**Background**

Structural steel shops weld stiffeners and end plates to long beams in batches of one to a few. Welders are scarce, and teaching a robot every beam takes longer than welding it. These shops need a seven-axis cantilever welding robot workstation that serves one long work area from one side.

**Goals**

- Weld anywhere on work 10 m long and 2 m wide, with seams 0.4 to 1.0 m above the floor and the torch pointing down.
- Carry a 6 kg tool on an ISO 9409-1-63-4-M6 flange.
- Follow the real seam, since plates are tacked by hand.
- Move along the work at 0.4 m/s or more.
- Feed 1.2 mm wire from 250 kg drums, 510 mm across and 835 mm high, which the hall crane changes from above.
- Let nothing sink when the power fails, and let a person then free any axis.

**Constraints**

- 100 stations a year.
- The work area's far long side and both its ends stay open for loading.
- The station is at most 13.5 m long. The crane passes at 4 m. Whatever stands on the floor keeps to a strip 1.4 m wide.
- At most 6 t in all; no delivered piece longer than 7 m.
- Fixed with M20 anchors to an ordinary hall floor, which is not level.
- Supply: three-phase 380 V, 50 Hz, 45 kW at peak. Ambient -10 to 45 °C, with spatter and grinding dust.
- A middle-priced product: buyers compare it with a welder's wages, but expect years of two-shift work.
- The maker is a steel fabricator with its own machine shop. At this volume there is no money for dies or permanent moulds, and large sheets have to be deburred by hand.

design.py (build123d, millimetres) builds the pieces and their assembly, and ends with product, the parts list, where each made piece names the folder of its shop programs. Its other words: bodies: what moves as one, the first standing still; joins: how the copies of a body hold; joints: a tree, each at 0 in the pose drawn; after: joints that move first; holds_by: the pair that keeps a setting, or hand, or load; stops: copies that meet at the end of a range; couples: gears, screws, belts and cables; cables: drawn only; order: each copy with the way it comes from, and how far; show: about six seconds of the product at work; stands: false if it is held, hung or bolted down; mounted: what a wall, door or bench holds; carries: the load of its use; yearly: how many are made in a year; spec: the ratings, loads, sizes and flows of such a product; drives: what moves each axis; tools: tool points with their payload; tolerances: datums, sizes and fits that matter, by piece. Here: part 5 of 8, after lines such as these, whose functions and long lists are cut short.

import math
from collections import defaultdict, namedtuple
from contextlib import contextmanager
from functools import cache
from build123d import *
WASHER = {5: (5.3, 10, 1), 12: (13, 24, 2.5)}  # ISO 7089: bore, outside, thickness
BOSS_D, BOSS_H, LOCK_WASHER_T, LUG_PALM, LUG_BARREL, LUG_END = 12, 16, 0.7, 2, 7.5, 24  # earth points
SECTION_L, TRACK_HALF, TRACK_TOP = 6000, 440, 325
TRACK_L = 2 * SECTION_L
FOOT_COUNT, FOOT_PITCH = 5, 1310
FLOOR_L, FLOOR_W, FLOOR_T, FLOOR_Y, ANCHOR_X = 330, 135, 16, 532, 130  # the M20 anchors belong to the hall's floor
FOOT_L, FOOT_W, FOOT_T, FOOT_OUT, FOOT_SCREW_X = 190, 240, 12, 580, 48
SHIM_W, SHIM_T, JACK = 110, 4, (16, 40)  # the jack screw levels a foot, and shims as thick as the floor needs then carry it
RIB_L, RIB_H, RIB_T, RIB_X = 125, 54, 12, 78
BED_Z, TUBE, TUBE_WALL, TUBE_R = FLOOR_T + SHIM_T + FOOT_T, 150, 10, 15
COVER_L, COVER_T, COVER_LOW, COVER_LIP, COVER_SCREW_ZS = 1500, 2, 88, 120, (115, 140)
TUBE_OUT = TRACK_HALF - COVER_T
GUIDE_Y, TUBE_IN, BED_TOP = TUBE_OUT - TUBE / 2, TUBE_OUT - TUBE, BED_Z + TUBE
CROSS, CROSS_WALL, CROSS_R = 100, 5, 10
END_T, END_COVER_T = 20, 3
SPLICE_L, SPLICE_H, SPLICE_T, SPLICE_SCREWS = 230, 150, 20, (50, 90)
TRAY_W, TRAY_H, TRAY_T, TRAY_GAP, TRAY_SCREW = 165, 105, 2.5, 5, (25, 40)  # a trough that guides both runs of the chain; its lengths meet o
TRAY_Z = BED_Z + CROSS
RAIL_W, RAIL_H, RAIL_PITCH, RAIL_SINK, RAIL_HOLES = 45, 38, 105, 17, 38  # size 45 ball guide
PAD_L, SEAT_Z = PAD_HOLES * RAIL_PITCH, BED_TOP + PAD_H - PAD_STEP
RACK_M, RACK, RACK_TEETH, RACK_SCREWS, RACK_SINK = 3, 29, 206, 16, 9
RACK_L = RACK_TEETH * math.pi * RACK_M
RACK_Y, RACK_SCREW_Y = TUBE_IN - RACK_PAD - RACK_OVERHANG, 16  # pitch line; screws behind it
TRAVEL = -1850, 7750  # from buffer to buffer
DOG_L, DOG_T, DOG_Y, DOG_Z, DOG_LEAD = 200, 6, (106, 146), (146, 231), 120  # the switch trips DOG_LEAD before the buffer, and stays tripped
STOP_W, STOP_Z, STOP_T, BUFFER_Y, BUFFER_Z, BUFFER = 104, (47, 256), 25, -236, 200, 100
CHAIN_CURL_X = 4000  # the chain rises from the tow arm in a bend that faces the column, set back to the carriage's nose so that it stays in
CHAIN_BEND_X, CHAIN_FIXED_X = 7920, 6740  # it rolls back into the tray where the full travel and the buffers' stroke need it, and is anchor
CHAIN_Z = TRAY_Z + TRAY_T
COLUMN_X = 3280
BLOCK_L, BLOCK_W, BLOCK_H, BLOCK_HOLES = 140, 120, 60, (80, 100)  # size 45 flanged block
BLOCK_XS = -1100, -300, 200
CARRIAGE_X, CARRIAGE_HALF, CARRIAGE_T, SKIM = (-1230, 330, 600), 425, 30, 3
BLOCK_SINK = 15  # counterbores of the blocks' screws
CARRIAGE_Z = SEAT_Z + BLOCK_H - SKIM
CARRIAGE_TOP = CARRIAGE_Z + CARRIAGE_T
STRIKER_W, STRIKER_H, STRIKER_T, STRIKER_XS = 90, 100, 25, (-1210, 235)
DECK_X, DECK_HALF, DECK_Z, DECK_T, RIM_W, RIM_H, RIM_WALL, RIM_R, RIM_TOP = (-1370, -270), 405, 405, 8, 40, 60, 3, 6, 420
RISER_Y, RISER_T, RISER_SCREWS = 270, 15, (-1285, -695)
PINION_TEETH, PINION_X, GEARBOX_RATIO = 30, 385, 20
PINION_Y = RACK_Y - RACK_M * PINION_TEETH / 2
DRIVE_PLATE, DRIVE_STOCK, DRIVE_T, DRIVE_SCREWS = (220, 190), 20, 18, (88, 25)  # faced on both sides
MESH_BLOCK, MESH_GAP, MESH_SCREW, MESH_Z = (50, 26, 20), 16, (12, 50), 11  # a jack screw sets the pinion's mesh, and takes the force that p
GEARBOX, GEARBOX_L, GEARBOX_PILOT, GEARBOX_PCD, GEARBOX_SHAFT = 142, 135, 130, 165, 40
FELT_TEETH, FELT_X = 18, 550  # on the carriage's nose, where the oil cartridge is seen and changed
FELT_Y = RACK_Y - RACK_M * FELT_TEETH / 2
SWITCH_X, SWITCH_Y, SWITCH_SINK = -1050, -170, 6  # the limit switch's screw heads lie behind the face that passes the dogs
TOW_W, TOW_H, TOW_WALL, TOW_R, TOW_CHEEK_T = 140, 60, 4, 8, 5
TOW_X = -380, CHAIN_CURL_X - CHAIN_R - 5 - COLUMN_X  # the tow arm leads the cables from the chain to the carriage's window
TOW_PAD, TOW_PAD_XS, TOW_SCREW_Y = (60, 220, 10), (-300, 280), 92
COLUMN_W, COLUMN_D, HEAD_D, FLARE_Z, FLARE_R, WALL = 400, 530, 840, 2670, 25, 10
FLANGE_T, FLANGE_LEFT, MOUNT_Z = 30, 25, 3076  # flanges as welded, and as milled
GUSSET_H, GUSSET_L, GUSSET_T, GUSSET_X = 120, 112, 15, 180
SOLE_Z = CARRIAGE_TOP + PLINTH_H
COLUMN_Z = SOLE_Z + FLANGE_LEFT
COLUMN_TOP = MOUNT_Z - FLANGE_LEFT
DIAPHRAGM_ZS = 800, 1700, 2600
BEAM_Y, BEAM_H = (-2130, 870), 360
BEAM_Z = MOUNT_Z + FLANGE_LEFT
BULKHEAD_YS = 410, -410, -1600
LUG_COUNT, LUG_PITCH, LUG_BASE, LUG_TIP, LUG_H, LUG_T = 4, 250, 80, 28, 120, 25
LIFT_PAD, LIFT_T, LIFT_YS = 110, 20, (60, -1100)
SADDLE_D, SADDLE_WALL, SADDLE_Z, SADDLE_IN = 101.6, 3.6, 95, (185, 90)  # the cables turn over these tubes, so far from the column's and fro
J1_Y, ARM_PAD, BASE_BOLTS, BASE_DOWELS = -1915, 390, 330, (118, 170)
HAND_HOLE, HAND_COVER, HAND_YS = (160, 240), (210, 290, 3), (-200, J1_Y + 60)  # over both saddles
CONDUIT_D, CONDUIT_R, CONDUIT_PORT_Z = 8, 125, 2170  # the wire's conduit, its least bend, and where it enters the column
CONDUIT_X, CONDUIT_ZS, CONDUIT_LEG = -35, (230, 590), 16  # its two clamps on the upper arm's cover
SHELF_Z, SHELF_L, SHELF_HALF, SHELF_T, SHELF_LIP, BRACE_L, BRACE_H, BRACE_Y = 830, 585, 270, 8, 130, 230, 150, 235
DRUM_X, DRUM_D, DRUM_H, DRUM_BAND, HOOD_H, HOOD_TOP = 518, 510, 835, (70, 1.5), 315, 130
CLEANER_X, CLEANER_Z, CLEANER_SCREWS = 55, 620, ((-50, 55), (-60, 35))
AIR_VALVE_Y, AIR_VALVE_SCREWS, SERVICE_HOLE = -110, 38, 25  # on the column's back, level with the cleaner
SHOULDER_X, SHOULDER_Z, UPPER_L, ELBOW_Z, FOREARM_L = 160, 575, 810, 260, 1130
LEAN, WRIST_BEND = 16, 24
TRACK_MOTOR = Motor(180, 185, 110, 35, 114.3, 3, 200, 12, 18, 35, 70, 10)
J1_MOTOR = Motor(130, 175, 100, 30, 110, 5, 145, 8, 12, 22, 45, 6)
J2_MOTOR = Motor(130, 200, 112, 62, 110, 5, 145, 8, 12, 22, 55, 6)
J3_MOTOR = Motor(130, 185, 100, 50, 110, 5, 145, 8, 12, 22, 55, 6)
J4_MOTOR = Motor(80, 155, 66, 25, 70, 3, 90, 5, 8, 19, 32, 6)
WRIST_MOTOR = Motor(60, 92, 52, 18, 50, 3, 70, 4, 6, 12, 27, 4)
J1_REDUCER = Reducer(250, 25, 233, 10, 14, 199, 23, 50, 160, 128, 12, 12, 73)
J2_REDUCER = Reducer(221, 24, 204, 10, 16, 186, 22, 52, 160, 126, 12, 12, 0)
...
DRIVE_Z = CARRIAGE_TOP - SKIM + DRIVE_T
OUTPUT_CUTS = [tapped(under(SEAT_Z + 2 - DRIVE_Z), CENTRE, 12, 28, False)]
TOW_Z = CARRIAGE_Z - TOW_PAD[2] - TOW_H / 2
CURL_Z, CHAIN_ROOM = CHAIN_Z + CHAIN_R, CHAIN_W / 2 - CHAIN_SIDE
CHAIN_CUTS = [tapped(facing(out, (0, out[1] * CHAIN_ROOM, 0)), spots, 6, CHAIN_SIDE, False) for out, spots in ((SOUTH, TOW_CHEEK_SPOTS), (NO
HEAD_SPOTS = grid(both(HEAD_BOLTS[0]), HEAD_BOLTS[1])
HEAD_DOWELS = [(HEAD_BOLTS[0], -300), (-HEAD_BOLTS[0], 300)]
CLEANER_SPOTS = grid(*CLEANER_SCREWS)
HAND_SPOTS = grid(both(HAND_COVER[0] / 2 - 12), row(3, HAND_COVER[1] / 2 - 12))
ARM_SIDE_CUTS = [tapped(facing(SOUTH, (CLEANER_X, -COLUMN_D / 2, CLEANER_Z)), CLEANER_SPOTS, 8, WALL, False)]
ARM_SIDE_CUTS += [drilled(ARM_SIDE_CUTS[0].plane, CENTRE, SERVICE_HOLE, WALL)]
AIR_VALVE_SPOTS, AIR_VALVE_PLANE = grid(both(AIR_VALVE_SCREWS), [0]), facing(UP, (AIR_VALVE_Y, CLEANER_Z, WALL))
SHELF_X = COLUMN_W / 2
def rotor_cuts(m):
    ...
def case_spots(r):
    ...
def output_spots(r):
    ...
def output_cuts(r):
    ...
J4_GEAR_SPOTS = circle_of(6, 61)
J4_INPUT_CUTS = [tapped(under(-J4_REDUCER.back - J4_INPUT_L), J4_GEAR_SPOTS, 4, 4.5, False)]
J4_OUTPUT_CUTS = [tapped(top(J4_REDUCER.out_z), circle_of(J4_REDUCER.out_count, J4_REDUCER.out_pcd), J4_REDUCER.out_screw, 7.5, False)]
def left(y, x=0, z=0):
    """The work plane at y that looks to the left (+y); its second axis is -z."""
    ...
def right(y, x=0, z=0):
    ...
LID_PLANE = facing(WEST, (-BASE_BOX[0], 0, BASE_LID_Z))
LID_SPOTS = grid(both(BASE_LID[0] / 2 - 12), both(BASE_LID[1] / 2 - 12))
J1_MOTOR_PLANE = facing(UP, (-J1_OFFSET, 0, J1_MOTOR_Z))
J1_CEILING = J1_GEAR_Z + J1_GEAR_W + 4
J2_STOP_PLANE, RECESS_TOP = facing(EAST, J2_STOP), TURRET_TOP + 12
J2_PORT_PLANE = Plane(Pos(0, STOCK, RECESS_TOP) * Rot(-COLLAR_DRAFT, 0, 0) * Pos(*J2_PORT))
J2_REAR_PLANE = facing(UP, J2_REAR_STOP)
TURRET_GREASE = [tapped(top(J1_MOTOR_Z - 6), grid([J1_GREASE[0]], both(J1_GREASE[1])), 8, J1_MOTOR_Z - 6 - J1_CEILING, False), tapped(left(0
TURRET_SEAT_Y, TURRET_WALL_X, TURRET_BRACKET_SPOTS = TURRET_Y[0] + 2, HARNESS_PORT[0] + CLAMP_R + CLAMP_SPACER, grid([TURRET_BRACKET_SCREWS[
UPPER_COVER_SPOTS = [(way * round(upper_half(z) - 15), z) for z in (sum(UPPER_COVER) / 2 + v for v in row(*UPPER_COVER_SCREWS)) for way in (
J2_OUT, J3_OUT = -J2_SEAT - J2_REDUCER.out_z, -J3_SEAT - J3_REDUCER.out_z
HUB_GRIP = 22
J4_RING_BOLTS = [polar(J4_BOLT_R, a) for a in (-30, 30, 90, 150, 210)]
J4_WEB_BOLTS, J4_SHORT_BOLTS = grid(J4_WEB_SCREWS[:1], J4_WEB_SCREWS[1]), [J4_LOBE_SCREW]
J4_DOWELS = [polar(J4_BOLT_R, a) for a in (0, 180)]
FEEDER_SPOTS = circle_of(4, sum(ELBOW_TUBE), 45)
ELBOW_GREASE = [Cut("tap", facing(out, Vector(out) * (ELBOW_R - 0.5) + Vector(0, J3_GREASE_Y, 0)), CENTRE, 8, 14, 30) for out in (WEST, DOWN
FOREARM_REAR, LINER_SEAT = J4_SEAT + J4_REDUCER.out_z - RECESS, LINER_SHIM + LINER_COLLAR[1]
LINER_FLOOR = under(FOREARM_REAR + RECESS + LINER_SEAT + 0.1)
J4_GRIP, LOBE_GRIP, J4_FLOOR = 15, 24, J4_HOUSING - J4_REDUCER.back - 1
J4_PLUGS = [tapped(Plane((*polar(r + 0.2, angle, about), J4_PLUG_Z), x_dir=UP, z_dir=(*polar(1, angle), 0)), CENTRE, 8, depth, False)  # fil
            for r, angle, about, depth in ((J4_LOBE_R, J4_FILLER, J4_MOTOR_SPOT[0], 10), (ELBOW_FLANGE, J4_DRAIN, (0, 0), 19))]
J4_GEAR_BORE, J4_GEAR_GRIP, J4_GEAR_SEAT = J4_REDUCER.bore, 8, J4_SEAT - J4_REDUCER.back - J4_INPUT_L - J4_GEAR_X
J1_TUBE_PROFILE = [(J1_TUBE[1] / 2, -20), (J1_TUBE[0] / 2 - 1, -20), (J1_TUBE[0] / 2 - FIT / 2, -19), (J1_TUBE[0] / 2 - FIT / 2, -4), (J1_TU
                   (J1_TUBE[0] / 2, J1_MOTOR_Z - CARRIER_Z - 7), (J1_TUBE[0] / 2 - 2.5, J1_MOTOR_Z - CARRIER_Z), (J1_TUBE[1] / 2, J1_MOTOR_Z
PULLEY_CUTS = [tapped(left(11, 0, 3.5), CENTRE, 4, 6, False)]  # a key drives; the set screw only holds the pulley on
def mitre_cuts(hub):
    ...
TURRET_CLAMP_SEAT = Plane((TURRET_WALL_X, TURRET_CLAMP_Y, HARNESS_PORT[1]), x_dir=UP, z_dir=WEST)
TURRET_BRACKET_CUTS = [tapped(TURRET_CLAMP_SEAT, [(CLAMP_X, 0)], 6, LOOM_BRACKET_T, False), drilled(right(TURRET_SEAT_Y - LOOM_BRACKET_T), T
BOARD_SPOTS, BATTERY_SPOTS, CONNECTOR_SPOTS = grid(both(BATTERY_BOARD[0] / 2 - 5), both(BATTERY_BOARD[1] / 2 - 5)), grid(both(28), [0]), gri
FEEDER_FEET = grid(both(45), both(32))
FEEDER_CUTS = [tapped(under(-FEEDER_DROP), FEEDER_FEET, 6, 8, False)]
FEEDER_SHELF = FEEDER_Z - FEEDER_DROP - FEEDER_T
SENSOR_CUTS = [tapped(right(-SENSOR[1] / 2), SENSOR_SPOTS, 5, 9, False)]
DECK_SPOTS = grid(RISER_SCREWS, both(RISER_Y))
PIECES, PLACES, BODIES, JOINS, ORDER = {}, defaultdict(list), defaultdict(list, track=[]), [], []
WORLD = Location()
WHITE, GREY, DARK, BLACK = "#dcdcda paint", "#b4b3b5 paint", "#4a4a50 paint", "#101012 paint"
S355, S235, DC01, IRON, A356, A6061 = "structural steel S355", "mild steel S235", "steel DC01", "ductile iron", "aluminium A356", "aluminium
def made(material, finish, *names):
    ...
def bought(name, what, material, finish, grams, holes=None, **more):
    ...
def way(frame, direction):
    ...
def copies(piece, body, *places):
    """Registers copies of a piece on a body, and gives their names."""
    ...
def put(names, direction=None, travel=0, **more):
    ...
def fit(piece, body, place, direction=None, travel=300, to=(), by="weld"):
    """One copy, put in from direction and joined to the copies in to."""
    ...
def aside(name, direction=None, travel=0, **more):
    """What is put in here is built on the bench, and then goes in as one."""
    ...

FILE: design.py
def screws(m, length, body, frame, plane, spots, kind="Cap", beside=None, locked=False):
    """Screws whose heads bear on the plane. beside: they come in from so far (x, y) outside their pattern, where something stands over them."""
    piece, seat = f"{kind} screw M{m}x{length}" + " with thread lock" * locked, frame * plane.location
    PIECES[piece] = {"bought": {"Cap": "ISO4762", "Button": "ISO7380", "Set": "ISO4026"}[kind] + f" M{m}x{length}"}
    names = copies(piece, body, *[seat * Pos(x, y) for x, y in spots])
    if not beside:
        return put(names, way(seat, UP), length + 5)
    for name, (x, y) in zip(names, spots):
        put([name], path=[way(seat, (0, 0, length + m + 3)), way(seat, (math.copysign(beside[0], x), math.copysign(beside[1], y), 0))])


def nuts(m, body, frame, plane, spots, path=None, locked=False):
    piece, seat = f"Lock nut M{m}" if locked else f"Nut M{m}", frame * plane.location
    PIECES[piece] = {"bought": f"ISO7040 M{m}" if locked else f"ISO4032 M{m}"}
    return put(copies(piece, body, *[seat * Pos(x, y) for x, y in spots]), path=path or [way(seat, (0, 0, 2 * m))])


def washed_screws(m, length, body, frame, plane, spots):
    """Screws on washers, for slots."""
    seat = frame * plane.location
    PIECES[f"Washer M{m}"] = {"bought": f"ISO7089 M{m}"}
    put(copies(f"Washer M{m}", body, *[seat * Pos(x, y) for x, y in spots]), way(seat, UP), 20)
    screws(m, length, body, frame, plane.offset(WASHER[m][2]), spots)


def dowels(d, length, body, frame, plane, spots, into, beside=0):
    """Dowels with their middles on the plane, pressed into the piece under it. beside: they come in from so far along y."""
    piece, seat = f"Dowel {d}x{length}", frame * plane.location
    PIECES[piece] = {"bought": f"ISO2338 {d}x{length}"}
    names = copies(piece, body, *[seat * Pos(x, y, -length / 2) for x, y in spots])
    JOINS.extend([name, into, "press"] for name in names)
    if not beside:
        return put(names, way(seat, UP), length + 20)
    for name, (_, y) in zip(names, spots):
        put([name], path=[way(seat, (0, 0, 2 * length)), way(seat, (0, math.copysign(beside, y), 0))])


def lay_clamp(name, body, seat, leg, length):
    fit(f"{name} clamp", body, seat, way(seat, UP), 80)
    screws(6, length, body, seat, top(2), [(leg, 0)], locked=True)


# ---------------------------------------------------------------- track
made(S355, DARK, "Bed tube", "Cross tube", "Bed end plate", "Guide pad", "Rack pad", "Stop plate", "Splice plate")
made(S235, DARK, "Limit dog")
made(S235, "#343438 paint", "Floor plate", "Foot plate", "Foot rib")
made(S235, "blackened steel", "Foot shim")
made("stainless steel 304", "stainless steel", "Glide rail")
made(DC01, WHITE, "Side cover", "Left splice cover", "Right splice cover", "End cover")
made(DC01, GREY, "Chain tray", "End tray", "Feed tray")
GUIDE = "profile rail and carriage 45, flanged, with wipers, 77.6 kN"
RACK_SET = "rack and pinion set, module 3, 30 teeth, hardened and ground, with felt oiling pinion and 125 cm3 cartridge"
bought("Guide rail", GUIDE, "bearing steel", "ground steel", 41500)
bought("Rack", RACK_SET, "steel C45", "blackened steel", 11300)
bought("Track buffer", "cellular polyurethane crane buffer 100 x 100 with stud M12, 530 J", "polyurethane foam rubber", "black rubber", 700, stud(12, 1.75, 0, -STOP_T))
SIDES = [Rot(0, 0, 0), Rot(0, 0, 180)]  # near, far
SECTIONS = [Pos(SECTION_L * (k + 0.5), 0, 0) for k in range(2)]
ACROSS = Plane.YZ.location  # for plates that stand across the track
FEET = [[section * side * Pos(x, -FLOOR_Y, 0) for side in SIDES for x in row(FOOT_COUNT, FOOT_PITCH)] for section in SECTIONS]
FLOOR_PLATES = put(copies("Floor plate", "track", *FEET[0], *FEET[1]))
RACK_PLACES = [Pos(SECTION_L + x, RACK_Y, SEAT_Z) for x in row(6, RACK_L)]
BED_EARTH = facing(NORTH, (SECTION_L + 450, -TUBE_IN, 100)).location * Rot(0, 0, 90)


def lay_earth(body, seat, boss=BOSS_H):
    """An earth lug at seat, on a boss so high; its lead leaves along x."""
    fit("Lock washer", body, seat * Pos(0, 0, boss), way(seat, UP), 20)
    fit("Earth lug", body, seat * Pos(0, 0, boss + LOCK_WASHER_T), way(seat, UP), 20)
    screws(6, 12, body, seat, top(boss + LOCK_WASHER_T + LUG_PALM), CENTRE)


def lay_bed(k, stop_x):
    section = SECTIONS[k]
    with aside(f"bed section {k + 1}", UP, 400):  # fillet welds, MAG; straightened and stress-relieved, then all pads are milled in one setting, though each has a program of its own
        near = fit("Bed tube", "track", section * Pos(0, -GUIDE_Y, BED_Z + TUBE / 2))
        ties = [fit("Cross tube", "track", section * Pos(x, 0, BED_Z + CROSS / 2) * Rot(0, 0, 90), NORTH, 400, [near]) for x in row(FOOT_COUNT, FOOT_PITCH)]
        far = fit("Bed tube", "track", section * SIDES[1] * Pos(0, -GUIDE_Y, BED_Z + TUBE / 2), NORTH, 300, ties)
        for side, tube in zip(SIDES, (near, far)):
            fit("Bed end plate", "track", section * side * Pos(-SECTION_L / 2, 0, 0) * ACROSS, way(side, WEST), 100, [near, far])
        for side, tube in zip(SIDES, (near, far)):
            for x in row(3, PAD_L):
                fit("Guide pad", "track", Pos(SECTION_L + (2 * k - 1) * 1.5 * PAD_L + x, 0, BED_TOP) * side * Pos(0, -GUIDE_Y), UP, 100, [tube])
        for place in RACK_PLACES[3 * k:3 * k + 3]:
            fit("Rack pad", "track", place, UP, 100, [far])
        fit("Stop plate", "track", Pos(stop_x, -TUBE_IN, 0) * ACROSS, UP, 250, [near])
        fit("Limit dog", "track", Pos(COLUMN_X + SWITCH_X + TRAVEL[k] + (1 - 2 * k) * (DOG_LEAD - DOG_L / 2), -TUBE_IN, 0), UP, 250, [near])
        if k:
            fit("Weld boss", "track", BED_EARTH, NORTH, 50, [near])
        for n, foot in enumerate(FEET[k]):
            tube = (near, far)[n // FOOT_COUNT]
            sole = fit("Foot plate", "track", foot * Pos(0, 0, BED_Z - FOOT_T), DOWN, 100, [tube])
            for x in both(RIB_X):
                fit("Foot rib", "track", foot * facing(WEST, (x + RIB_T / 2, FLOOR_Y - TUBE_OUT, BED_Z)).location, way(foot, SOUTH), 200, [tube, sole])
    for foot in FEET[k]:
        screws(*JACK, "track", foot, top(FLOOR_T + JACK[1]), CENTRE, "Set")
        fit("Foot shim", "track", foot * Pos(0, 0, FLOOR_T), way(foot, SOUTH), 150)
        nuts(JACK[0], "track", foot, top(BED_Z), CENTRE)
        screws(16, 30, "track", foot, top(BED_Z), FOOT_CUTS[0].spots)


def lay_track(left_stop, right_stop):
    lay_bed(0, left_stop - BUFFER - STOP_T)
    lay_bed(1, right_stop + BUFFER)
    lay_earth("track", BED_EARTH)
    screws(16, 60, "track", WORLD, facing(WEST, (SECTION_L - END_T, 0, 0)), JOINT_SPOTS)
    nuts(16, "track", WORLD, facing(EAST, (SECTION_L + END_T, 0, 0)), JOINT_SPOTS)
    dowels(16, 40, "track", WORLD, facing(WEST, (SECTION_L, 0, 0)), JOINT_DOWELS, "Bed end plate-3")  # reamed through both plates once the seats are in line
    for side in SIDES:
        seat = Pos(SECTION_L, 0, 0) * side * facing(SOUTH, (0, -TUBE_OUT, BED_Z + TUBE / 2)).location
        fit("Splice plate", "track", seat, way(seat, UP), 100)
        screws(10, 30, "track", seat, top(SPLICE_T), SPLICE_CUTS[0].spots)
    for k, section in enumerate(SECTIONS):
        for n, side in enumerate(SIDES):
            for name, x in zip(("Chain tray", "Feed tray" if k and n else "End tray"), TRAY_XS[-2:]):
                fit(name, "track", section * side * Pos(x, 0, TRAY_Z), UP, 200)
                screws(5, 8, "track", section * side * Pos(x, 0, 0), top(CHAIN_Z), TRAY_SPOTS, "Button", locked=True)
    for x in GLIDE_XS:
        glide = Pos(x, 0, CHAIN_Z)
        fit("Glide rail", "track", glide, UP, 200)
        for cut in GLIDE_CUTS:
            screws(5, 6, "track", glide, cut.plane.offset(TRAY_T), cut.spots, "Button", locked=True)
    for side in SIDES:
        for x in row(3, RAIL_HOLES * RAIL_PITCH):
            rail = Pos(SECTION_L + x, 0, SEAT_Z) * side * Pos(0, -GUIDE_Y)
            fit("Guide rail", "track", rail, UP, 100)
            screws(12, 40, "track", rail, top(RAIL_H - RAIL_SINK), grid(row(RAIL_HOLES, RAIL_PITCH), [0]))
    for place in RACK_PLACES:
        fit("Rack", "track", place, UP, 100)
        screws(8, 35, "track", place, top(RACK - RACK_SINK), grid(RACK_XS, [RACK_SCREW_Y]))
    fit("Track buffer", "track", facing(EAST, (left_stop - BUFFER, BUFFER_Y, BUFFER_Z)).location, EAST, 30)
    fit("Track buffer", "track", facing(WEST, (right_stop + BUFFER, BUFFER_Y, BUFFER_Z)).location, WEST, 30)


def close_track():
    for side in SIDES:
        middle = Pos(SECTION_L, 0, 0) * side
        for x in row(TRACK_L // COVER_L, COVER_L):
            cover = middle * Pos(x, -TRACK_HALF, 0)
            fit({-COVER_L / 2: "Left splice cover", COVER_L / 2: "Right splice cover"}.get(x, "Side cover"), "track", cover, way(side, SOUTH), 300)
            screws(6, 12, "track", cover, facing(SOUTH), COVER_SPOTS, "Button")
        end = middle * Pos(SECTION_L, 0, 0) * ACROSS
        fit("End cover", "track", end, way(side, EAST), 100)
        screws(6, 12, "track", end, top(END_COVER_T), END_SPOTS, "Button")


# ---------------------------------------------------------------- carriage, column and beam
made(S355, WHITE, "Carriage plate", "Column plinth", "Column front", "Column back", "Column arm side", "Column far side", "Column diaphragm", "Column sole", "Column head", "Column gusset",
     "Beam flange", "Arm pad", "Beam bottom", "Beam top", "Beam web", "Beam end", "Beam bulkhead", "Beam gusset", "Lifting pad")
made(S235, WHITE, "Striker", "Mesh block", "Deck riser", "Deck side tube", "Deck end tube", "Deck plate", "Drum shelf", "Shelf brace", "Cable saddle")
made(S235, DARK, "Drive plate", "Tow arm", "Tow pad", "Tow cheek")
made(DC01, WHITE, "Hand hole cover")
TRACK_GEARBOX = f"planetary gearbox, frame 142, {GEARBOX_RATIO} to 1, 650 N m"
CLEANER = "torch cleaning station with reamer, cutter and sprayer, 24 V, 0.6 MPa"
CARRIER = "covered energy carrier 150 x 50, bend radius 125, 5.6 m, with end brackets and strain relief"
DRUM = "fibre drum of 1.2 mm welding wire, 250 kg"
HOOD = "pay-off hood for 510 mm drums"
bought("Guide block", GUIDE, "bearing steel", "ground steel", 2790, threads(BLOCK_CUTS))
bought("Track gearbox case", TRACK_GEARBOX, "alloy steel", "black paint", 10500, threads(GEARBOX_CUTS))
bought("Track gearbox output", TRACK_GEARBOX, "alloy steel", "bright steel", 3400, threads(OUTPUT_CUTS))
bought("Track gearbox input", TRACK_GEARBOX, "alloy steel", "bright steel", 900)
bought("Track pinion", RACK_SET, "case-hardening steel 16MnCr5", "ground steel", 1450)
bought("Lubricator", RACK_SET, "steel", "zinc steel", 380, stud(16, 2, 0, -CARRIAGE_T))
bought("Felt pinion", RACK_SET, "felt", "grey felt", 25)
bought("Limit switch", "inductive limit switch, 24 V, two channels", "PBT", "yellow plastic", 120)
bought("Drag chain", CARRIER, "PA6-GF30", "black plastic", 15000, threads(CHAIN_CUTS))
bought("Chain anchor", CARRIER, "PA6-GF30", "black plastic", 120)
bought("Wire drum", DRUM, "fibreboard", "#4c3a2e paint", 260500)
bought("Drum band", DRUM, "steel", "#d0d0d0 paint", 1500)
bought("Drum hood", HOOD, "PETG", "clear", 1500)
bought("Hood cap", HOOD, "PA6", "grey plastic", 200)
bought("Cleaner body", CLEANER, "aluminium", "#9aa890 paint", 8600)
bought("Cleaner cutter", CLEANER, "steel", "blackened steel", 400)
bought("Cleaner top cover", CLEANER, "aluminium", "#1c5aa0 paint", 700)
bought("Cleaner foot cover", CLEANER, "aluminium", "#1c5aa0 paint", 500)
bought("Cleaner valve box", CLEANER, "aluminium", "#cfd6c6 paint", 1300)
bought("Cleaner bottle", CLEANER, "HDPE", "#6a3426 plastic", 300)
bought("Air valve", "safety exhaust valve G1/4, 1 MPa, 24 V 2 W, vents when off, monitored spool, with padlockable shut-off and silencer", "aluminium", "grey paint", 650)
bought("Conduit clamp", f"rubber-lined clamp {CONDUIT_D} mm, M6", "steel", "zinc steel", 12)
CAR, CURL = Pos(COLUMN_X, 0, 0), Pos(CHAIN_CURL_X, 0, CURL_Z)
TRACK_STOPS = COLUMN_X + STRIKER_XS[0] + TRAVEL[0], COLUMN_X + STRIKER_XS[1] + STRIKER_T + TRAVEL[1]
CARRIAGE_EARTH = CAR * Pos(*CARRIAGE_EARTH_SPOT, CARRIAGE_TOP)
DRIVE, FELT = CAR * Pos(PINION_X, PINION_Y, DRIVE_Z), CAR * Pos(FELT_X, FELT_Y, CARRIAGE_TOP)
MESH_SEAT = CAR * facing(SOUTH, (PINION_X, PINION_Y - DRIVE_PLATE[1] / 2 - MESH_GAP, CARRIAGE_TOP)).location
AIR_VALVE = CAR * Pos(COLUMN_W / 2, AIR_VALVE_Y, CLEANER_Z) * ACROSS


def lay_carriage():
    for x in BLOCK_XS[::-1]:
        put(copies("Guide block", "carriage", *[CAR * Pos(x, y, SEAT_Z) for y in both(GUIDE_Y)]), WEST, COLUMN_X + x + BLOCK_L)
    with aside("carriage", UP, 400):  # fillet welds, MAG; stress-relieved, then the seats are milled
        base = fit("Carriage plate", "carriage", CAR * Pos(0, 0, CARRIAGE_Z))
        for x in STRIKER_XS:
            fit("Striker", "carriage", CAR * Pos(x, BUFFER_Y, CARRIAGE_Z) * ACROSS, DOWN, 100, [base])
        for y in both(RISER_Y):
            fit("Deck riser", "carriage", CAR * facing(SOUTH, (0, y + RISER_T / 2, 0)).location, UP, 200, [base])
        fit("Mesh block", "carriage", MESH_SEAT, UP, 50, [base])
        plinths = [fit("Column plinth", "carriage", CAR * side * Pos(0, 0, CARRIAGE_TOP), UP, 100, [base]) for side in SIDES]
        lay_earth("carriage", CARRIAGE_EARTH, boss=0)
        put(copies("Lubricator", "carriage", FELT), UP, 100)
        fit("Felt pinion", "felt pinion", FELT * Pos(0, 0, SEAT_Z + 4.2 - CARRIAGE_TOP), DOWN, 40)
        switch = CAR * facing(DOWN, (SWITCH_X, SWITCH_Y, CARRIAGE_Z)).location
        fit("Limit switch", "carriage", switch, DOWN, 100)
        screws(5, 30, "carriage", switch, top(25 - SWITCH_SINK), SWITCH_SPOTS)
        with aside("tow arm", DOWN, 100):  # MAG
            arm = fit("Tow arm", "carriage", CAR * Pos(sum(TOW_X) / 2, 0, TOW_Z))
            for x in TOW_PAD_XS:
                fit("Tow pad", "carriage", CAR * Pos(x, 0, TOW_Z + TOW_H / 2), UP, 50, [arm])
            for y in (-CHAIN_ROOM, CHAIN_ROOM + TOW_CHEEK_T):
                fit("Tow cheek", "carriage", CURL * right(y).location, EAST, 50, [arm])
        screws(10, 25, "carriage", CAR, under(CARRIAGE_Z - TOW_PAD[2]), TOW_SPOTS, locked=True)
    screws(12, 30, "carriage", CAR, top(CARRIAGE_TOP - BLOCK_SINK), BLOCK_BOLTS)
    with aside("deck", UP, 200):  # MAG, stitched
        middle = CAR * Pos(sum(DECK_X) / 2, 0, RIM_TOP - RIM_H / 2)
        floor = fit("Deck plate", "carriage", CAR * Pos(0, 0, DECK_Z - DECK_T))
        ends = [fit("Deck end tube", "carriage", middle * side * Rot(0, 0, 90) * Pos(0, (RIM_W - DECK_X[1] + DECK_X[0]) / 2), UP, 100, [floor]) for side in SIDES]
        for side in SIDES:
            fit("Deck side tube", "carriage", middle * side * Pos(0, RIM_W / 2 - DECK_HALF), way(side, SOUTH), 100, [floor, *ends])
    screws(8, 20, "carriage", CAR, top(DECK_Z), DECK_SPOTS, locked=True)
    return plinths


def lay_track_drive():
    with aside("track drive", UP, 300):
        fit("Drive plate", "carriage", DRIVE * Pos(0, 0, -DRIVE_T))
        put(copies("Track gearbox case", "carriage", DRIVE) + copies("Track gearbox output", "track pinion", DRIVE) + copies("Track gearbox input", "track rotor", DRIVE), UP, 150)
        screws(10, 30, "carriage", DRIVE, top(14), GEARBOX_CUTS[0].spots, beside=(80, 80))
        fit("Track pinion", "track pinion", CAR * Pos(PINION_X, PINION_Y, SEAT_Z + 1), DOWN, 60)
        fit("Pinion washer", "track pinion", CAR * Pos(PINION_X, PINION_Y, SEAT_Z - 4), DOWN, 20)
        screws(12, 30, "track pinion", CAR * Pos(PINION_X, PINION_Y, 0), under(SEAT_Z - 4), CENTRE, locked=True)
    screws(*MESH_SCREW, "carriage", MESH_SEAT, top(MESH_SCREW[1] - MESH_GAP), MESH_CUTS[0].spots, "Set")
    nuts(MESH_SCREW[0], "carriage", MESH_SEAT, top(MESH_BLOCK[2]), MESH_CUTS[0].spots)
    washed_screws(12, 45, "carriage", DRIVE, top(0), DRIVE_SPOTS)
    lay_motor("Track", "carriage", "track rotor", DRIVE * under(GEARBOX_L).location)

def lay_column(plinths):
    with aside("column", UP, 400):  # MAG: diaphragms are welded on three sides before the box is closed; stress-relieved before its flanges are milled
        back = fit("Column back", "carriage", CAR * Pos(COLUMN_W / 2 - WALL, 0, 0) * ACROSS)
        sides = [fit(name, "carriage", CAR * side, WEST, 400, [back]) for name, side in zip(("Column arm side", "Column far side"), SIDES)]
        for z in DIAPHRAGM_ZS:
            fit("Column diaphragm", "carriage", CAR * Pos(0, 0, z), WEST, 400, [back, *sides])
        front = fit("Column front", "carriage", CAR * Pos(-COLUMN_W / 2, 0, 0) * ACROSS, WEST, 100, sides)
        sole = fit("Column sole", "carriage", CAR * under(COLUMN_Z).location, DOWN, 100, [front, back, *sides])
        head = fit("Column head", "carriage", CAR * Pos(0, 0, COLUMN_TOP), UP, 100, [front, back])
        for side, wall in zip(SIDES, sides):
            for x in both(GUSSET_X):
                fit("Column gusset", "carriage", CAR * side * facing(WEST, (x + GUSSET_T / 2, -COLUMN_D / 2, COLUMN_Z)).location, way(side, SOUTH), 100, [wall, sole])
        shelf = fit("Drum shelf", "carriage", CAR * Pos(SHELF_X, 0, SHELF_Z), EAST, 100, [back])
        for y in both(BRACE_Y):
            fit("Shelf brace", "carriage", CAR * facing(SOUTH, (SHELF_X, y + WALL / 2, SHELF_Z)).location, DOWN, 100, [back, shelf])
    screws(20, 50, "carriage", CAR, top(COLUMN_Z), SOLE_SPOTS, beside=(0, 600))
    for spot, plinth in zip(SOLE_DOWELS, plinths):  # these and the beam's are reamed in both plates after aligning
        dowels(12, 40, "carriage", CAR, top(SOLE_Z), [spot], plinth, 600)
    lay_bush("Conduit", "carriage", CAR * facing(EAST, (COLUMN_W / 2, 0, CONDUIT_PORT_Z)).location, back)
    with aside("beam", UP, 400):  # MAG; stress-relieved, then flange and arm pad are milled in one setting, though each has a program of its own
        floor = CAR * Pos(0, 0, BEAM_Z)
        bottom = fit("Beam bottom", "carriage", floor)
        webs = [fit("Beam web", "carriage", floor * Pos(x, 0, 0) * ACROSS, UP, 400, [bottom]) for x in (-COLUMN_W / 2, COLUMN_W / 2 - WALL)]
        for y in BULKHEAD_YS:
            fit("Beam bulkhead", "carriage", floor * facing(SOUTH, (0, y, BEAM_H / 2)).location, UP, 400, [bottom, *webs])
        for y in (-SADDLE_IN[0], J1_Y + SADDLE_IN[1]):
            fit("Cable saddle", "carriage", floor * Pos(0, y, SADDLE_Z), UP, 400, webs)
        ends = [fit("Beam end", "carriage", floor * facing(SOUTH, (0, y, BEAM_H / 2)).location, UP, 400, [bottom, *webs]) for y in (BEAM_Y[0] + WALL, BEAM_Y[1])]
        lid = fit("Beam top", "carriage", floor * Pos(0, 0, BEAM_H - WALL), UP, 100, webs + ends)
        seat = fit("Beam flange", "carriage", CAR * under(BEAM_Z).location, DOWN, 100, [bottom])
        pad = fit("Arm pad", "carriage", ARM * Pos(0, 0, -FLANGE_LEFT), DOWN, 100, [bottom])
        for side, web in zip(SIDES, webs):
            for y in row(LUG_COUNT, LUG_PITCH):
                fit("Beam gusset", "carriage", floor * side * facing(WEST, (-COLUMN_W / 2, y, 0)).location, way(side, WEST), 100, [web, seat])
        for y in LIFT_YS:
            fit("Lifting pad", "carriage", floor * Pos(0, y, BEAM_H), UP, 100, [lid])
    screws(16, 45, "carriage", CAR, top(BEAM_Z), HEAD_SPOTS)
    dowels(12, 40, "carriage", CAR, top(MOUNT_Z), HEAD_DOWELS, head)
    for y in HAND_YS:
        fit("Hand hole cover", "carriage", floor * Pos(0, y, BEAM_H), UP, 50)
        screws(6, 12, "carriage", floor * Pos(0, y, BEAM_H), top(HAND_COVER[2]), HAND_SPOTS, "Button")
    return pad


def lay_services():
    put(copies("Drag chain", "carriage", CURL) + copies("Chain anchor", "track", Pos(CHAIN_FIXED_X, 0, CHAIN_Z)), path=[(0, 0, 200), (100, 0, 0), (0, 0, 200)])  # in under the drum's shelf
    screws(8, 20, "track", Pos(CHAIN_FIXED_X, 0, 0), top(CHAIN_Z + 4), CHAIN_SPOTS)
    nuts(8, "track", Pos(CHAIN_FIXED_X, 0, 0), under(TRAY_Z), CHAIN_SPOTS, locked=True)
    for cut in CHAIN_CUTS:
        screws(6, 14, "carriage", CURL, cut.plane.offset(TOW_CHEEK_T), cut.spots, locked=True)
    drum = CAR * Pos(DRUM_X, 0, SHELF_Z + SHELF_T)
    put(copies("Wire drum", "carriage", drum) + copies("Drum band", "carriage", drum), UP, 400)
    JOINS.extend([["Drum band-1", "Wire drum-1", "crimp"], ["Wire drum-1", "Drum shelf-1", "rests"]])
    put(copies("Drum hood", "carriage", drum * Pos(0, 0, DRUM_H)) + copies("Hood cap", "carriage", drum * Pos(0, 0, DRUM_H + HOOD_H)), UP, 100)
    JOINS.append(["Drum hood-1", "Wire drum-1", "rests"])
    seat = CAR * ARM_SIDE_CUTS[0].plane.location
    put([copies("Cleaner " + part, "carriage", seat)[0] for part in ("body", "top cover", "foot cover", "valve box", "bottle", "cutter")], SOUTH, 300)
    screws(8, 20, "carriage", seat, top(10), CLEANER_SPOTS)
    fit("Air valve", "carriage", AIR_VALVE, EAST, 100)
    screws(6, 16, "carriage", AIR_VALVE, top(6), AIR_VALVE_SPOTS, locked=True)


# ---------------------------------------------------------------- arm
ARM = Plane((COLUMN_X, J1_Y, MOUNT_Z), x_dir=SOUTH, z_dir=DOWN).location
UPPER = ARM * Pos(SHOULDER_X, 0, SHOULDER_Z) * Rot(0, -LEAN, 0)
ELBOW = UPPER * Pos(0, 0, UPPER_L) * Rot(0, LEAN, 0)
FOREARM = ELBOW * Pos(0, 0, ELBOW_Z)
ROLL = FOREARM * facing(EAST).location  # z along the forearm
FORK, FEEDER_SEAT = FOREARM * Pos(FOREARM_L, 0, 0), FOREARM * Pos(FEEDER_X, 0, FEEDER_Z)
FEEDER_CLAMP = FOREARM * right(-FEEDER_HALF - FEEDER_GUSSET_T, ELBOW_REAR, FEEDER_SHELF).location * Pos(*FEEDER_CLAMP_SCREW) * Rot(0, 0, FEEDER_CLAMP_TILT - 90) * Pos(-CLAMP_X, 0)
WRIST = FORK * Rot(0, WRIST_BEND, 0)
TOOL = WRIST * facing(EAST).location
SHOULDER = ARM * Pos(SHOULDER_X, 0, SHOULDER_Z)
made(IRON, BLACK, "Arm base")
made(IRON, "#e4e4e4 paint", "Turret", "Upper arm")
made(A356, "#e4e4e4 paint", "Elbow", "Forearm tube", "Wrist fork", "Left belt cover", "Right belt cover")
made(A6061, "#e4e4e4 paint", "J4 motor plate", "J4 gear housing", "Wrist body")
made(A6061, "aluminium", "Sensor clamp", "Sensor post")
made("aluminium 5052-H32", "aluminium", "Sensor bracket", "Sensor gusset", "Sensor link", "Wrist motor plate")
made("alloy steel 42CrMo4", "steel", "J1 pinion", "J4 pinion", "J4 gear")
made("steel C45", "steel", "Bevel shaft", "Bevel cartridge", "Support hub", "J1 cable tube", "J4 cable liner")
made("steel C45", "zinc steel", "Tool flange")
made(S235, BLACK, "Upper arm cover", "Base lid")
made(S235, "#e4e4e4 paint", "Feeder bracket", "Feeder gusset")
made(S235, "zinc steel", "Loom bridge", "Loom bracket", "Bearing keeper")
made("FR4", "green", "Battery board")
MOTORS = {"Track": (TRACK_MOTOR, "3 kW, 14.3 N m, 2000 rpm", 20, 19000, "black paint"), "J1": (J1_MOTOR, "2 kW, 6.4 N m, 3000 rpm", 12, 8400, "#d0d0d0 paint"),
          "J2": (J2_MOTOR, "3 kW, 9.6 N m, 3000 rpm", 16, 12500, "#c4c4c4 paint"), "J3": (J3_MOTOR, "1.5 kW, 4.8 N m, 3000 rpm", 12, 8000, "black paint"),
          "J4": (J4_MOTOR, "750 W, 2.4 N m, 3000 rpm", 2.5, 2900, "black paint"), "Wrist": (WRIST_MOTOR, "200 W, 0.64 N m, 3000 rpm", 1.3, 1300, "black paint")}
MOTOR_SEATS = {}
for axis, (motor, rating, brake, grams, finish) in MOTORS.items():
    what = f"AC servo motor, frame {motor.frame}, {rating}, with shaft seal, 23-bit absolute encoder and 24 V holding brake {brake} N m"
    bought(f"{axis} motor case", what, "steel", finish, round(0.75 * grams))
    bought(f"{axis} motor rotor", what, "steel", "bright steel", round(0.25 * grams), threads(rotor_cuts(motor)))
REDUCERS = {"J1": (J1_REDUCER, "hollow cycloidal reducer, size 100, 36.75 to 1, 980 N m, tilting moment 2450 N m", {"reducer case": 8000, "reducer carrier": 9500, "centre gear": 2900}),
            "J2": (J2_REDUCER, "cycloidal reducer, size 125, 145.61 to 1, 1225 N m, tilting moment 3430 N m", {"reducer case": 5600, "reducer output": 8900, "input gear": 450}),
            "J3": (J3_REDUCER, "cycloidal reducer, size 42, 105 to 1, 412 N m, tilting moment 1660 N m", {"reducer case": 2300, "reducer output": 4000, "input gear": 450}),
            "J4": (J4_REDUCER, "strain wave reducer, flat hollow unit 40 with output spigot, 50 to 1, 96 N m, bore 51", {"reducer case": 3200, "reducer output": 1000, "reducer input": 450}),
            "J5": (J5_REDUCER, "strain wave reducer, flat unit 17, 100 to 1, 24 N m", {"reducer case": 400, "reducer output": 150, "reducer input": 30}),
            "J6": (J6_REDUCER, "strain wave reducer, large-bore hollow unit 25, 50 to 1, 22 N m, bore 41", {"reducer case": 680, "reducer output": 360, "reducer input": 135})}
for axis, (reducer, what, parts) in REDUCERS.items():
    for (part, grams), cuts in zip(parts.items(), ([], J4_OUTPUT_CUTS, J4_INPUT_CUTS) if axis == "J4" else ([], output_cuts(reducer), [])):
        bought(f"{axis} {part}", what, "alloy steel", "#e4e4e4 paint" if (axis, part) == ("J4", "reducer case") else "grey steel", grams, threads(cuts))
for axis in ("J1", "J2", "J3", "J4"):
    bought(f"{axis} O-ring", f"O-ring {REDUCERS[axis][0].pilot - 5} x 3, NBR", "rubber NBR", "black rubber", 5)
bought("J1 lip seal", "shaft seal 70 x 90 x 10, NBR", "rubber NBR", "black rubber", 45)
bought("Input lip seal", "shaft seal 40 x 62 x 7, NBR", "rubber NBR", "black rubber", 22)
bought("J4 lip seal", "shaft seal 48 x 62 x 7, NBR", "rubber NBR", "black rubber", 15)
bought("Wrist lip seal", "shaft seal 40 x 47 x 4, NBR", "rubber NBR", "black rubber", 3)
for name, what, grams in (("Support bearing", "thin section bearing 70 x 90 x 10, radial, sealed, 12.1 kN", (45, 90)), ("Shaft bearing", "ball bearing 6901-2RS, 12 x 24 x 6, sealed, 2.9 kN", (4, 7))):
    for ring, mass in zip(("inner", "outer"), grams):
        bought(f"{name} {ring}", what, "bearing steel", "ground steel", mass)
bought("Arm buffer", "rubber buffer 30 x 20 with stud M8", "rubber", "black rubber", 30, stud(8, 1.25, 0, -12))
for axis, (m, _, d, height, _), grams in (("J1", J1_STOP, (100, 16)), ("J3", J3_STOP, (19, 4))):
    what = f"stop bush {d} x {height}, polyurethane on a steel sleeve, for M{m}"
    bought(f"{axis} stop sleeve", what, "steel", "zinc steel", grams[0])
    bought(f"{axis} stop pad", what, "polyurethane rubber", "black rubber", grams[1])
for name, (bore, cord, *_) in (("Motor O-ring", MOTOR_RING), ("J4 motor O-ring", J4_MOTOR_RING), ("Tube O-ring", TUBE_RING)):
    bought(name, f"O-ring {bore} x {cord}, NBR", "rubber NBR", "black rubber", 2)
for name, d in PORTS.items():
    bought(f"{name} bush", f"split cable grommet for a {d} mm port, EPDM", "rubber EPDM", "black rubber", 12)
bought("Access cap", f"sealing end cap {J4_ACCESS} x {J4_LOBE - J4_ROOM}, NBR", "rubber NBR", "#e4e4e4 paint", 6)
bought("Wrist end cap", f"sealing end cap {WRIST_CAP[0]} x {WRIST_CAP[1]}, NBR", "rubber NBR", "black rubber", 6)
bought("Harness clamp", f"rubber-lined loom clamp {HARNESS_D} mm with long leg, M6", "steel", "zinc steel", 28)
bought("Base clamp", f"rubber-lined loom clamp {BASE_LOOM_D} mm with long leg, M6", "steel", "zinc steel", 34)
bought("Feeder clamp", f"rubber-lined loom clamp {FEEDER_LOOM_D} mm with long leg, M6", "steel", "zinc steel", 22)
bought("Clamp spacer", f"spacer sleeve 6.4 x 14 x {CLAMP_SPACER}", "steel", "zinc steel", 8)
for name, (d, bore, _) in (("J1 tube", TUBE_BUSH), ("Liner", LINER_BUSH)):
    bought(f"{name} bush", f"cable protection bush for a {d} mm hole, bore {bore}, polyurethane", "polyurethane rubber", "black rubber", 8)
bought("Liner shim", "shim ring DIN 988 63 x 80 x 2", "steel", "bright steel", 30)
bought("Shaft key", "parallel key DIN6885 A 4 x 4 x 10, steel C45", "steel C45", "bright steel", 1.15)
bought("Eye bolt", "eye bolt DIN580 M12, 340 kg, steel C15E, zinc-plated", "forged steel C15E", "zinc steel", 163, stud(12, 1.75, -20.5, 0))
bought("Timing pulley", "timing pulley HTD 5M, 20 teeth, 9 mm belt, bore 12 with keyway", "aluminium 6061", "aluminium", 25, threads(PULLEY_CUTS))
bought("J5 belt", f"timing belt HTD 5M, 9 wide, endless, {J5_BELT} long", "rubber", "black rubber", 26, flexible=True)
bought("J6 belt", f"timing belt HTD 5M, 9 wide, endless, {J6_BELT} long", "rubber", "black rubber", 21, flexible=True)
bought("Shaft end washer", "shaft end washer 6.6 x 28 x 2.5", "steel", "blackened steel", 11)
bought("Pinion washer", "shaft end washer 13.5 x 52 x 5", "steel", "blackened steel", 78)
bought("Pulley spacer", "spacer sleeve 12.2 x 15 x 9", "steel", "zinc steel", 3)
bought("Driving mitre gear", "mitre bevel gear, module 1.5, 44 teeth, hardened and lapped, bore 12 with keyway", "case-hardening steel 16MnCr5", "steel", 150, threads(mitre_cuts(MITRE_HUBS[0])))
bought("Hollow mitre gear", "mitre bevel gear, module 1.5, 44 teeth, hardened and lapped, bore 46 with keyway", "case-hardening steel 16MnCr5", "steel", 125, threads(mitre_cuts(MITRE_HUBS[1])))
bought("Battery box", "encoder backup battery in a closed box, 3.6 V", "ABS", "black plastic", 70)
bought("Harness connector", "modular connector, six keyed inserts of 6 poles, 500 V 40 A", "PC", "grey plastic", 140)
bought("Standoff", "hexagon standoff M3 x 10, male and female", "brass", "brass", 2, stud(3, 0.5, 0, -3) + stud(3, 0.5, 10, 3, False))
FEEDER = "four-roll MIG feeder with motor and encoder, 24 V 80 W, insulated foot"
TORCH = "water-cooled robot MIG torch 500 A, 35 degree neck, on a collision switch mount"
SCANNER = "laser seam sensor, 24 V, Ethernet, with window and spatter shield"
bought("Feeder plate", FEEDER, "aluminium", "black paint", 1900, threads(FEEDER_CUTS))
bought("Feeder motor", FEEDER, "steel", "#cfcfcf paint", 2600)
bought("Torch mount", TORCH, "aluminium", "black paint", 1100)
bought("Torch neck", TORCH, "stainless steel 304", "stainless steel", 620)
bought("Gas nozzle", TORCH, "copper", "chrome", 160)
bought("Seam sensor", SCANNER, "aluminium", "black paint", 620, threads(SENSOR_CUTS))
bought("Spatter shield", SCANNER, "stainless steel 304", "stainless steel", 60)
bought("Star knob", "star knob 32, M6x16 stud, DIN 6336", "PA6", "grey plastic", 16, stud(6, 1, 0, -16))


def lay_pinion(piece, rotor, place, motor):
    fit(piece, rotor, place, way(place, UP), 80)
    fit("Shaft end washer", rotor, place * Pos(0, 0, motor.shaft_l + 1), way(place, UP), 20)
    screws(6, 16, rotor, place, top(motor.shaft_l + 1 + END_WASHER), CENTRE, "Button", locked=True)


def lay_motor(axis, body, rotor, place, pinion=None, sealed=False):
    """The motor, with the pinion on its key, and its four screws. sealed: their threads open into oil."""
    motor = MOTORS[axis][0]
    MOTOR_SEATS[rotor.split()[0].capitalize()] = body, place, motor
    parts = lambda *args: put(copies(f"{axis} motor case", body, place) + copies(f"{axis} motor rotor", rotor, place), *args)
    if pinion:
        with aside(f"{axis} motor", way(place, DOWN), 130):
            parts()
            if pinion.endswith("pinion"):
                lay_pinion(pinion, rotor, place, motor)
            else:
                fit(pinion, rotor, place, way(place, UP), 80)
                screws(6, 25, rotor, place, top(INPUT_GEAR_GRIP), CENTRE, locked=True)
    else:
        parts(way(place, DOWN), 100)
    screws(motor.screw, {12: 35, 8: 25, 5: 20, 4: 12}[motor.screw], body, place, under(-motor.flange), circle_of(4, motor.pcd, 45), locked=sealed)


def lay_cycloidal(axis, housing, body, link, seat, turn, case_screw):
    """Seal, reducer and motor of J2 or J3, in the housing on that body; seat: the motor's flange, z toward the reducer."""
    reducer, place = REDUCERS[axis][0], seat * Pos(0, 0, {"J2": J2_SEAT, "J3": J3_SEAT}[axis])
    fit("Input lip seal", body, seat * under(17).location, way(seat, DOWN), 40, [housing], "press")
    with aside(f"{axis} reducer", way(place, UP), 100):
        put(copies(f"{axis} reducer case", body, place) + copies(f"{axis} reducer output", link, place * Rot(0, 0, turn)))
        fit(f"{axis} O-ring", body, place * Pos(0, 0, -9), way(place, DOWN), 30)
    screws(reducer.screw, case_screw, body, place, top(reducer.flange), case_spots(reducer))
    lay_motor(axis, body, f"{axis} rotor", seat, f"{axis} input gear")


def lay_pulley(body, place):
    name = fit("Timing pulley", body, place, way(place, UP), 40)
    screws(4, 5, body, place, PULLEY_CUTS[0].plane, CENTRE, "Set", locked=True)
    return name


def lay_stop(axis, body, seat, stop, length):
    put(copies(f"{axis} stop sleeve", body, seat) + copies(f"{axis} stop pad", body, seat), way(seat, UP), 40)
    screws(stop[0], length, body, seat, top(stop[3] - stop[4]), CENTRE, locked=True)


def lay_plugs(body, frame, cuts):
    """Grease or oil goes in and out by two holes, which sealed set screws close."""
    for cut in cuts:
        screws(cut.d, 10, body, frame, cut.plane, cut.spots, "Set", locked=True)


def lay_bush(name, body, seat, casting):
    fit(f"{name} bush", body, seat, way(seat, UP), 70, [casting], "press")


def lay_shoulder():  # flange sealant goes between each reducer's output and its link
    turret = fit("Turret", "turret", ARM)
    lay_plugs("turret", ARM, TURRET_GREASE)
    lay_bush("Harness", "turret", ARM * right(TURRET_Y[0], *HARNESS_PORT).location, turret)
    lay_bush("Turret", "turret", ARM * J2_PORT_PLANE.location, turret)
    fit("J1 lip seal", "turret", ARM * top(J1_CEILING).location, way(ARM, DOWN), 100, [turret], "press")
    place = ARM * under(J1_SEAT).location
    with aside("J1 reducer", way(place, UP), 100):
        put(copies("J1 reducer case", "turret", place) + copies("J1 reducer carrier", "carriage", place) + copies("J1 centre gear", "J1 centre", ARM * Pos(0, 0, J1_GEAR_Z)))
        fit("J1 O-ring", "turret", place * Pos(0, 0, -9), way(place, DOWN), 60)
    screws(10, 40, "turret", place, top(J1_REDUCER.flange), case_spots(J1_REDUCER), locked=True)
    with aside("arm base", way(ARM, DOWN), 200):
        fit("Arm base", "carriage", ARM)
        fit("Tube O-ring", "carriage", ARM * Pos(0, 0, CARRIER_Z - TUBE_SEAT), way(ARM, UP), 100)
        tube = fit("J1 cable tube", "carriage", ARM * Pos(0, 0, CARRIER_Z), way(ARM, UP), 100)
        lay_stop("J1", "carriage", ARM * Pos(J1_STOP_X, 0, BASE_BOX[2] - 2), J1_STOP, 35)
    screws(12, 45, "carriage", ARM, under(CARRIER_Z - CARRIER_GRIP), output_spots(J1_REDUCER))
    lay_bush("J1 tube", "carriage", ARM * under(CARRIER_Z + J1_TUBE_PROFILE[0][1]).location, tube)
    bush = put(copies("J1 tube bush", "carriage", ARM * Pos(0, 0, J1_MOTOR_Z)), path=[way(ARM, move) for move in ((0, 0, 20), (-90, 0, 0), (0, 0, 200))])
    JOINS.append([*bush, tube, "press"])
    with aside("loom bracket", way(ARM, SOUTH), 80):
        seat = ARM * TURRET_CLAMP_SEAT.location
        fit("Loom bracket", "turret", ARM)
        fit("Clamp spacer", "turret", seat * Pos(CLAMP_X, 0), way(seat, UP), 20)
        lay_clamp("Harness", "turret", seat * Pos(0, 0, CLAMP_SPACER), CLAMP_X, 14)
    screws(6, 12, "turret", ARM, TURRET_BRACKET_CUTS[1].plane, TURRET_BRACKET_SPOTS, locked=True)
    lid = ARM * LID_PLANE.location
    with aside("base lid", way(lid, UP), 100):
        fit("Base lid", "carriage", lid)
        lay_board("Battery board", lid * facing(DOWN, (0, BATTERY_BOARD_AT, 0)).location, BOARD_SPOTS)
        connector = lid * facing(DOWN, (0, CONNECTOR_AT, 0)).location
        fit("Harness connector", "carriage", connector, way(lid, DOWN), 50)
        screws(4, 8, "carriage", connector, top(4), CONNECTOR_SPOTS)
        fit("Battery box", "carriage", lid * Pos(0, 0, BASE_LID[2]), way(lid, UP), 50)
        screws(4, 8, "carriage", lid, top(BASE_LID[2] + 3), BATTERY_SPOTS)
    screws(6, 16, "carriage", lid, top(BASE_LID[2]), LID_SPOTS)
    fit("Motor O-ring", "turret", ARM * J1_MOTOR_PLANE.location, way(ARM, UP), 150)
    lay_motor("J1", "turret", "J1 rotor", ARM * J1_MOTOR_PLANE.location * Rot(180, 0, 0), "J1 pinion")
    fit("Eye bolt", "turret", ARM * Pos(*EYE_SPOT, EYE_Z) * Rot(0, 0, 20), way(ARM, UP), 40)
    fit("Arm buffer", "turret", ARM * J2_STOP_PLANE.location, way(ARM, EAST), 30)
    fit("Arm buffer", "turret", ARM * J2_REAR_PLANE.location, way(ARM, UP), 30)
    lay_cycloidal("J2", turret, "turret", "upper arm", SHOULDER * right(0).location * Rot(0, 0, 180), LEAN, 45)
    fit("Upper arm", "upper arm", UPPER, way(UPPER, SOUTH), 100)
    screws(12, 40, "upper arm", UPPER, right(J2_OUT - HUB_GRIP), output_spots(J2_REDUCER))
    lay_stop("J3", "upper arm", UPPER * left(UPPER_STEP[1], 0, J3_STOP_Z).location, J3_STOP, 35)
    for z in CLAMP_ZS:
        lay_clamp("Harness", "upper arm", UPPER * right(CLAMP_Y, 0, z).location, CLAMP_X, 12)


def lay_board(name, seat, spots, path=None):
    put(copies("Standoff", "carriage", *[seat * Pos(x, y) for x, y in spots]), way(seat, UP), 20)
    put(copies(name, "carriage", seat * Pos(0, 0, 10)), path=path or [way(seat, (0, 0, 40))])
    screws(3, 6, "carriage", seat, top(11.6), spots)

def lay_elbow():  # flange sealant goes on both sides of J4's motor plate, and under the forearm's hub
    with aside("elbow", way(ELBOW, NORTH), 200):
        elbow = fit("Elbow", "elbow", ELBOW)
        lay_plugs("elbow", ELBOW, ELBOW_GREASE)
        lay_bush("Elbow", "elbow", ELBOW * left(0, *ELBOW_WINDOW).location, elbow)
        lay_bush("Wrist lead", "elbow", ELBOW * right(-ELBOW_TUBE[0], *ELBOW_PORT).location, elbow)
        lay_cycloidal("J3", elbow, "elbow", "upper arm", ELBOW * right(0).location, LEAN, 35)
        face, forward = ROLL * Pos(0, 0, ELBOW_FACE), way(ROLL, UP)
        with aside("J4 drive", forward, 200):
            back = fit("J4 motor plate", "elbow", face)
            seat = face * Pos(0, -J4_OFFSET) * Rot(0, 0, -90)
            fit("J4 lip seal", "elbow", face * under(J4_PLATE).location, forward, 20, [back], "press")
            lay_bush("Liner", "elbow", face * under(0).location, back)
            fit("J4 motor O-ring", "elbow", seat * under(0).location, way(ROLL, DOWN), 20)
            lay_motor("J4", "elbow", "J4 rotor", seat, sealed=True)
            lay_pinion("J4 pinion", "J4 rotor", seat, J4_MOTOR)
            dowels(6, 32, "elbow", face, top(J4_PLATE / 2), J4_DOWELS, back)
        housing = fit("J4 gear housing", "elbow", face * Pos(0, 0, J4_PLATE), forward, 100)
        fit("Access cap", "elbow", face * Pos(0, -J4_OFFSET, J4_PLATE + J4_ROOM), forward, 40, [housing], "press")
        lay_plugs("elbow", face * Pos(0, 0, J4_PLATE), J4_PLUGS)
        screws(6, 40, "elbow", face, top(J4_PLATE + J4_GRIP), J4_RING_BOLTS, locked=True)
        screws(6, 50, "elbow", face, top(J4_PLATE + LOBE_GRIP), J4_WEB_BOLTS)
        screws(6, 25, "elbow", face, under(0), flip(J4_SHORT_BOLTS), locked=True)
        place = ROLL * Pos(0, 0, J4_SEAT)
        with aside("J4 reducer", forward, 100):
            clock, half_hole = Rot(0, 0, 180 / J4_GEARS[2]), Rot(0, 0, 180 / J4_REDUCER.count)
            put(copies("J4 reducer case", "elbow", place * half_hole) + copies("J4 reducer output", "forearm", place * half_hole) + copies("J4 reducer input", "J4 input", place * clock))
            fit("J4 O-ring", "elbow", place * Pos(0, 0, -9), way(ROLL, DOWN), 40)
            gear = ROLL * Pos(0, 0, J4_GEAR_X) * clock
            fit("J4 gear", "J4 input", gear, way(ROLL, DOWN), 40)
            screws(4, 12, "J4 input", gear, under(J4_GEAR_SEAT - J4_GEAR_GRIP), J4_GEAR_SPOTS, locked=True)
        screws(6, 25, "elbow", place, top(J4_REDUCER.flange), case_spots(J4_REDUCER), locked=True)
    screws(10, 40, "upper arm", UPPER, right(J3_OUT - HUB_GRIP, 0, UPPER_L), output_spots(J3_REDUCER))
    cover = UPPER * right(UPPER_Y[1]).location
    fit("Upper arm cover", "upper arm", cover, way(cover, UP), 50)
    screws(8, 20, "upper arm", cover, top(UPPER_COVER_T), UPPER_COVER_SPOTS, "Button", locked=True)
    for z in CONDUIT_ZS:
        lay_clamp("Conduit", "upper arm", cover * Pos(CONDUIT_X, z, UPPER_COVER_T), CONDUIT_LEG, 8)
    fit("Liner shim", "forearm", place * Pos(0, 0, J4_REDUCER.out_z), forward, 20)
    fit("J4 cable liner", "forearm", ROLL * Pos(0, 0, FOREARM_REAR + RECESS + TUBE_HUB), forward, 150)
    fit("Tube O-ring", "forearm", ROLL * LINER_FLOOR.location, forward, 20)
    fit("Forearm tube", "forearm", ROLL * Rot(0, 0, 180), forward, 100)
    screws(5, 20, "forearm", ROLL, top(FOREARM_REAR + RECESS + TUBE_HUB), output_spots(J4_REDUCER))
    with aside("feeder bracket", way(FOREARM, WEST), 100):  # MAG
        bracket = fit("Feeder bracket", "elbow", FOREARM)
        for y, side in ((-FEEDER_HALF, SOUTH), (FEEDER_HALF + FEEDER_GUSSET_T, NORTH)):
            fit("Feeder gusset", "elbow", FOREARM * right(y, ELBOW_REAR, FEEDER_SHELF).location, way(FOREARM, side), 30, [bracket])
    screws(5, 16, "elbow", FOREARM, facing(WEST, (ELBOW_REAR - FEEDER_T, 0, 0)), FEEDER_SPOTS, locked=True)
    fit("Bracket grommet", "elbow", FOREARM * facing(WEST, (ELBOW_REAR, 0, 0)).location, way(FOREARM, WEST), 30)
    put(copies("Feeder plate", "elbow", FEEDER_SEAT) + copies("Feeder motor", "elbow", FEEDER_SEAT), way(FOREARM, UP), 200)
    screws(6, 14, "elbow", FEEDER_SEAT, under(-FEEDER_DROP - FEEDER_T), FEEDER_FEET, locked=True)
    lay_clamp("Feeder", "elbow", FEEDER_CLAMP, CLAMP_X, 8)
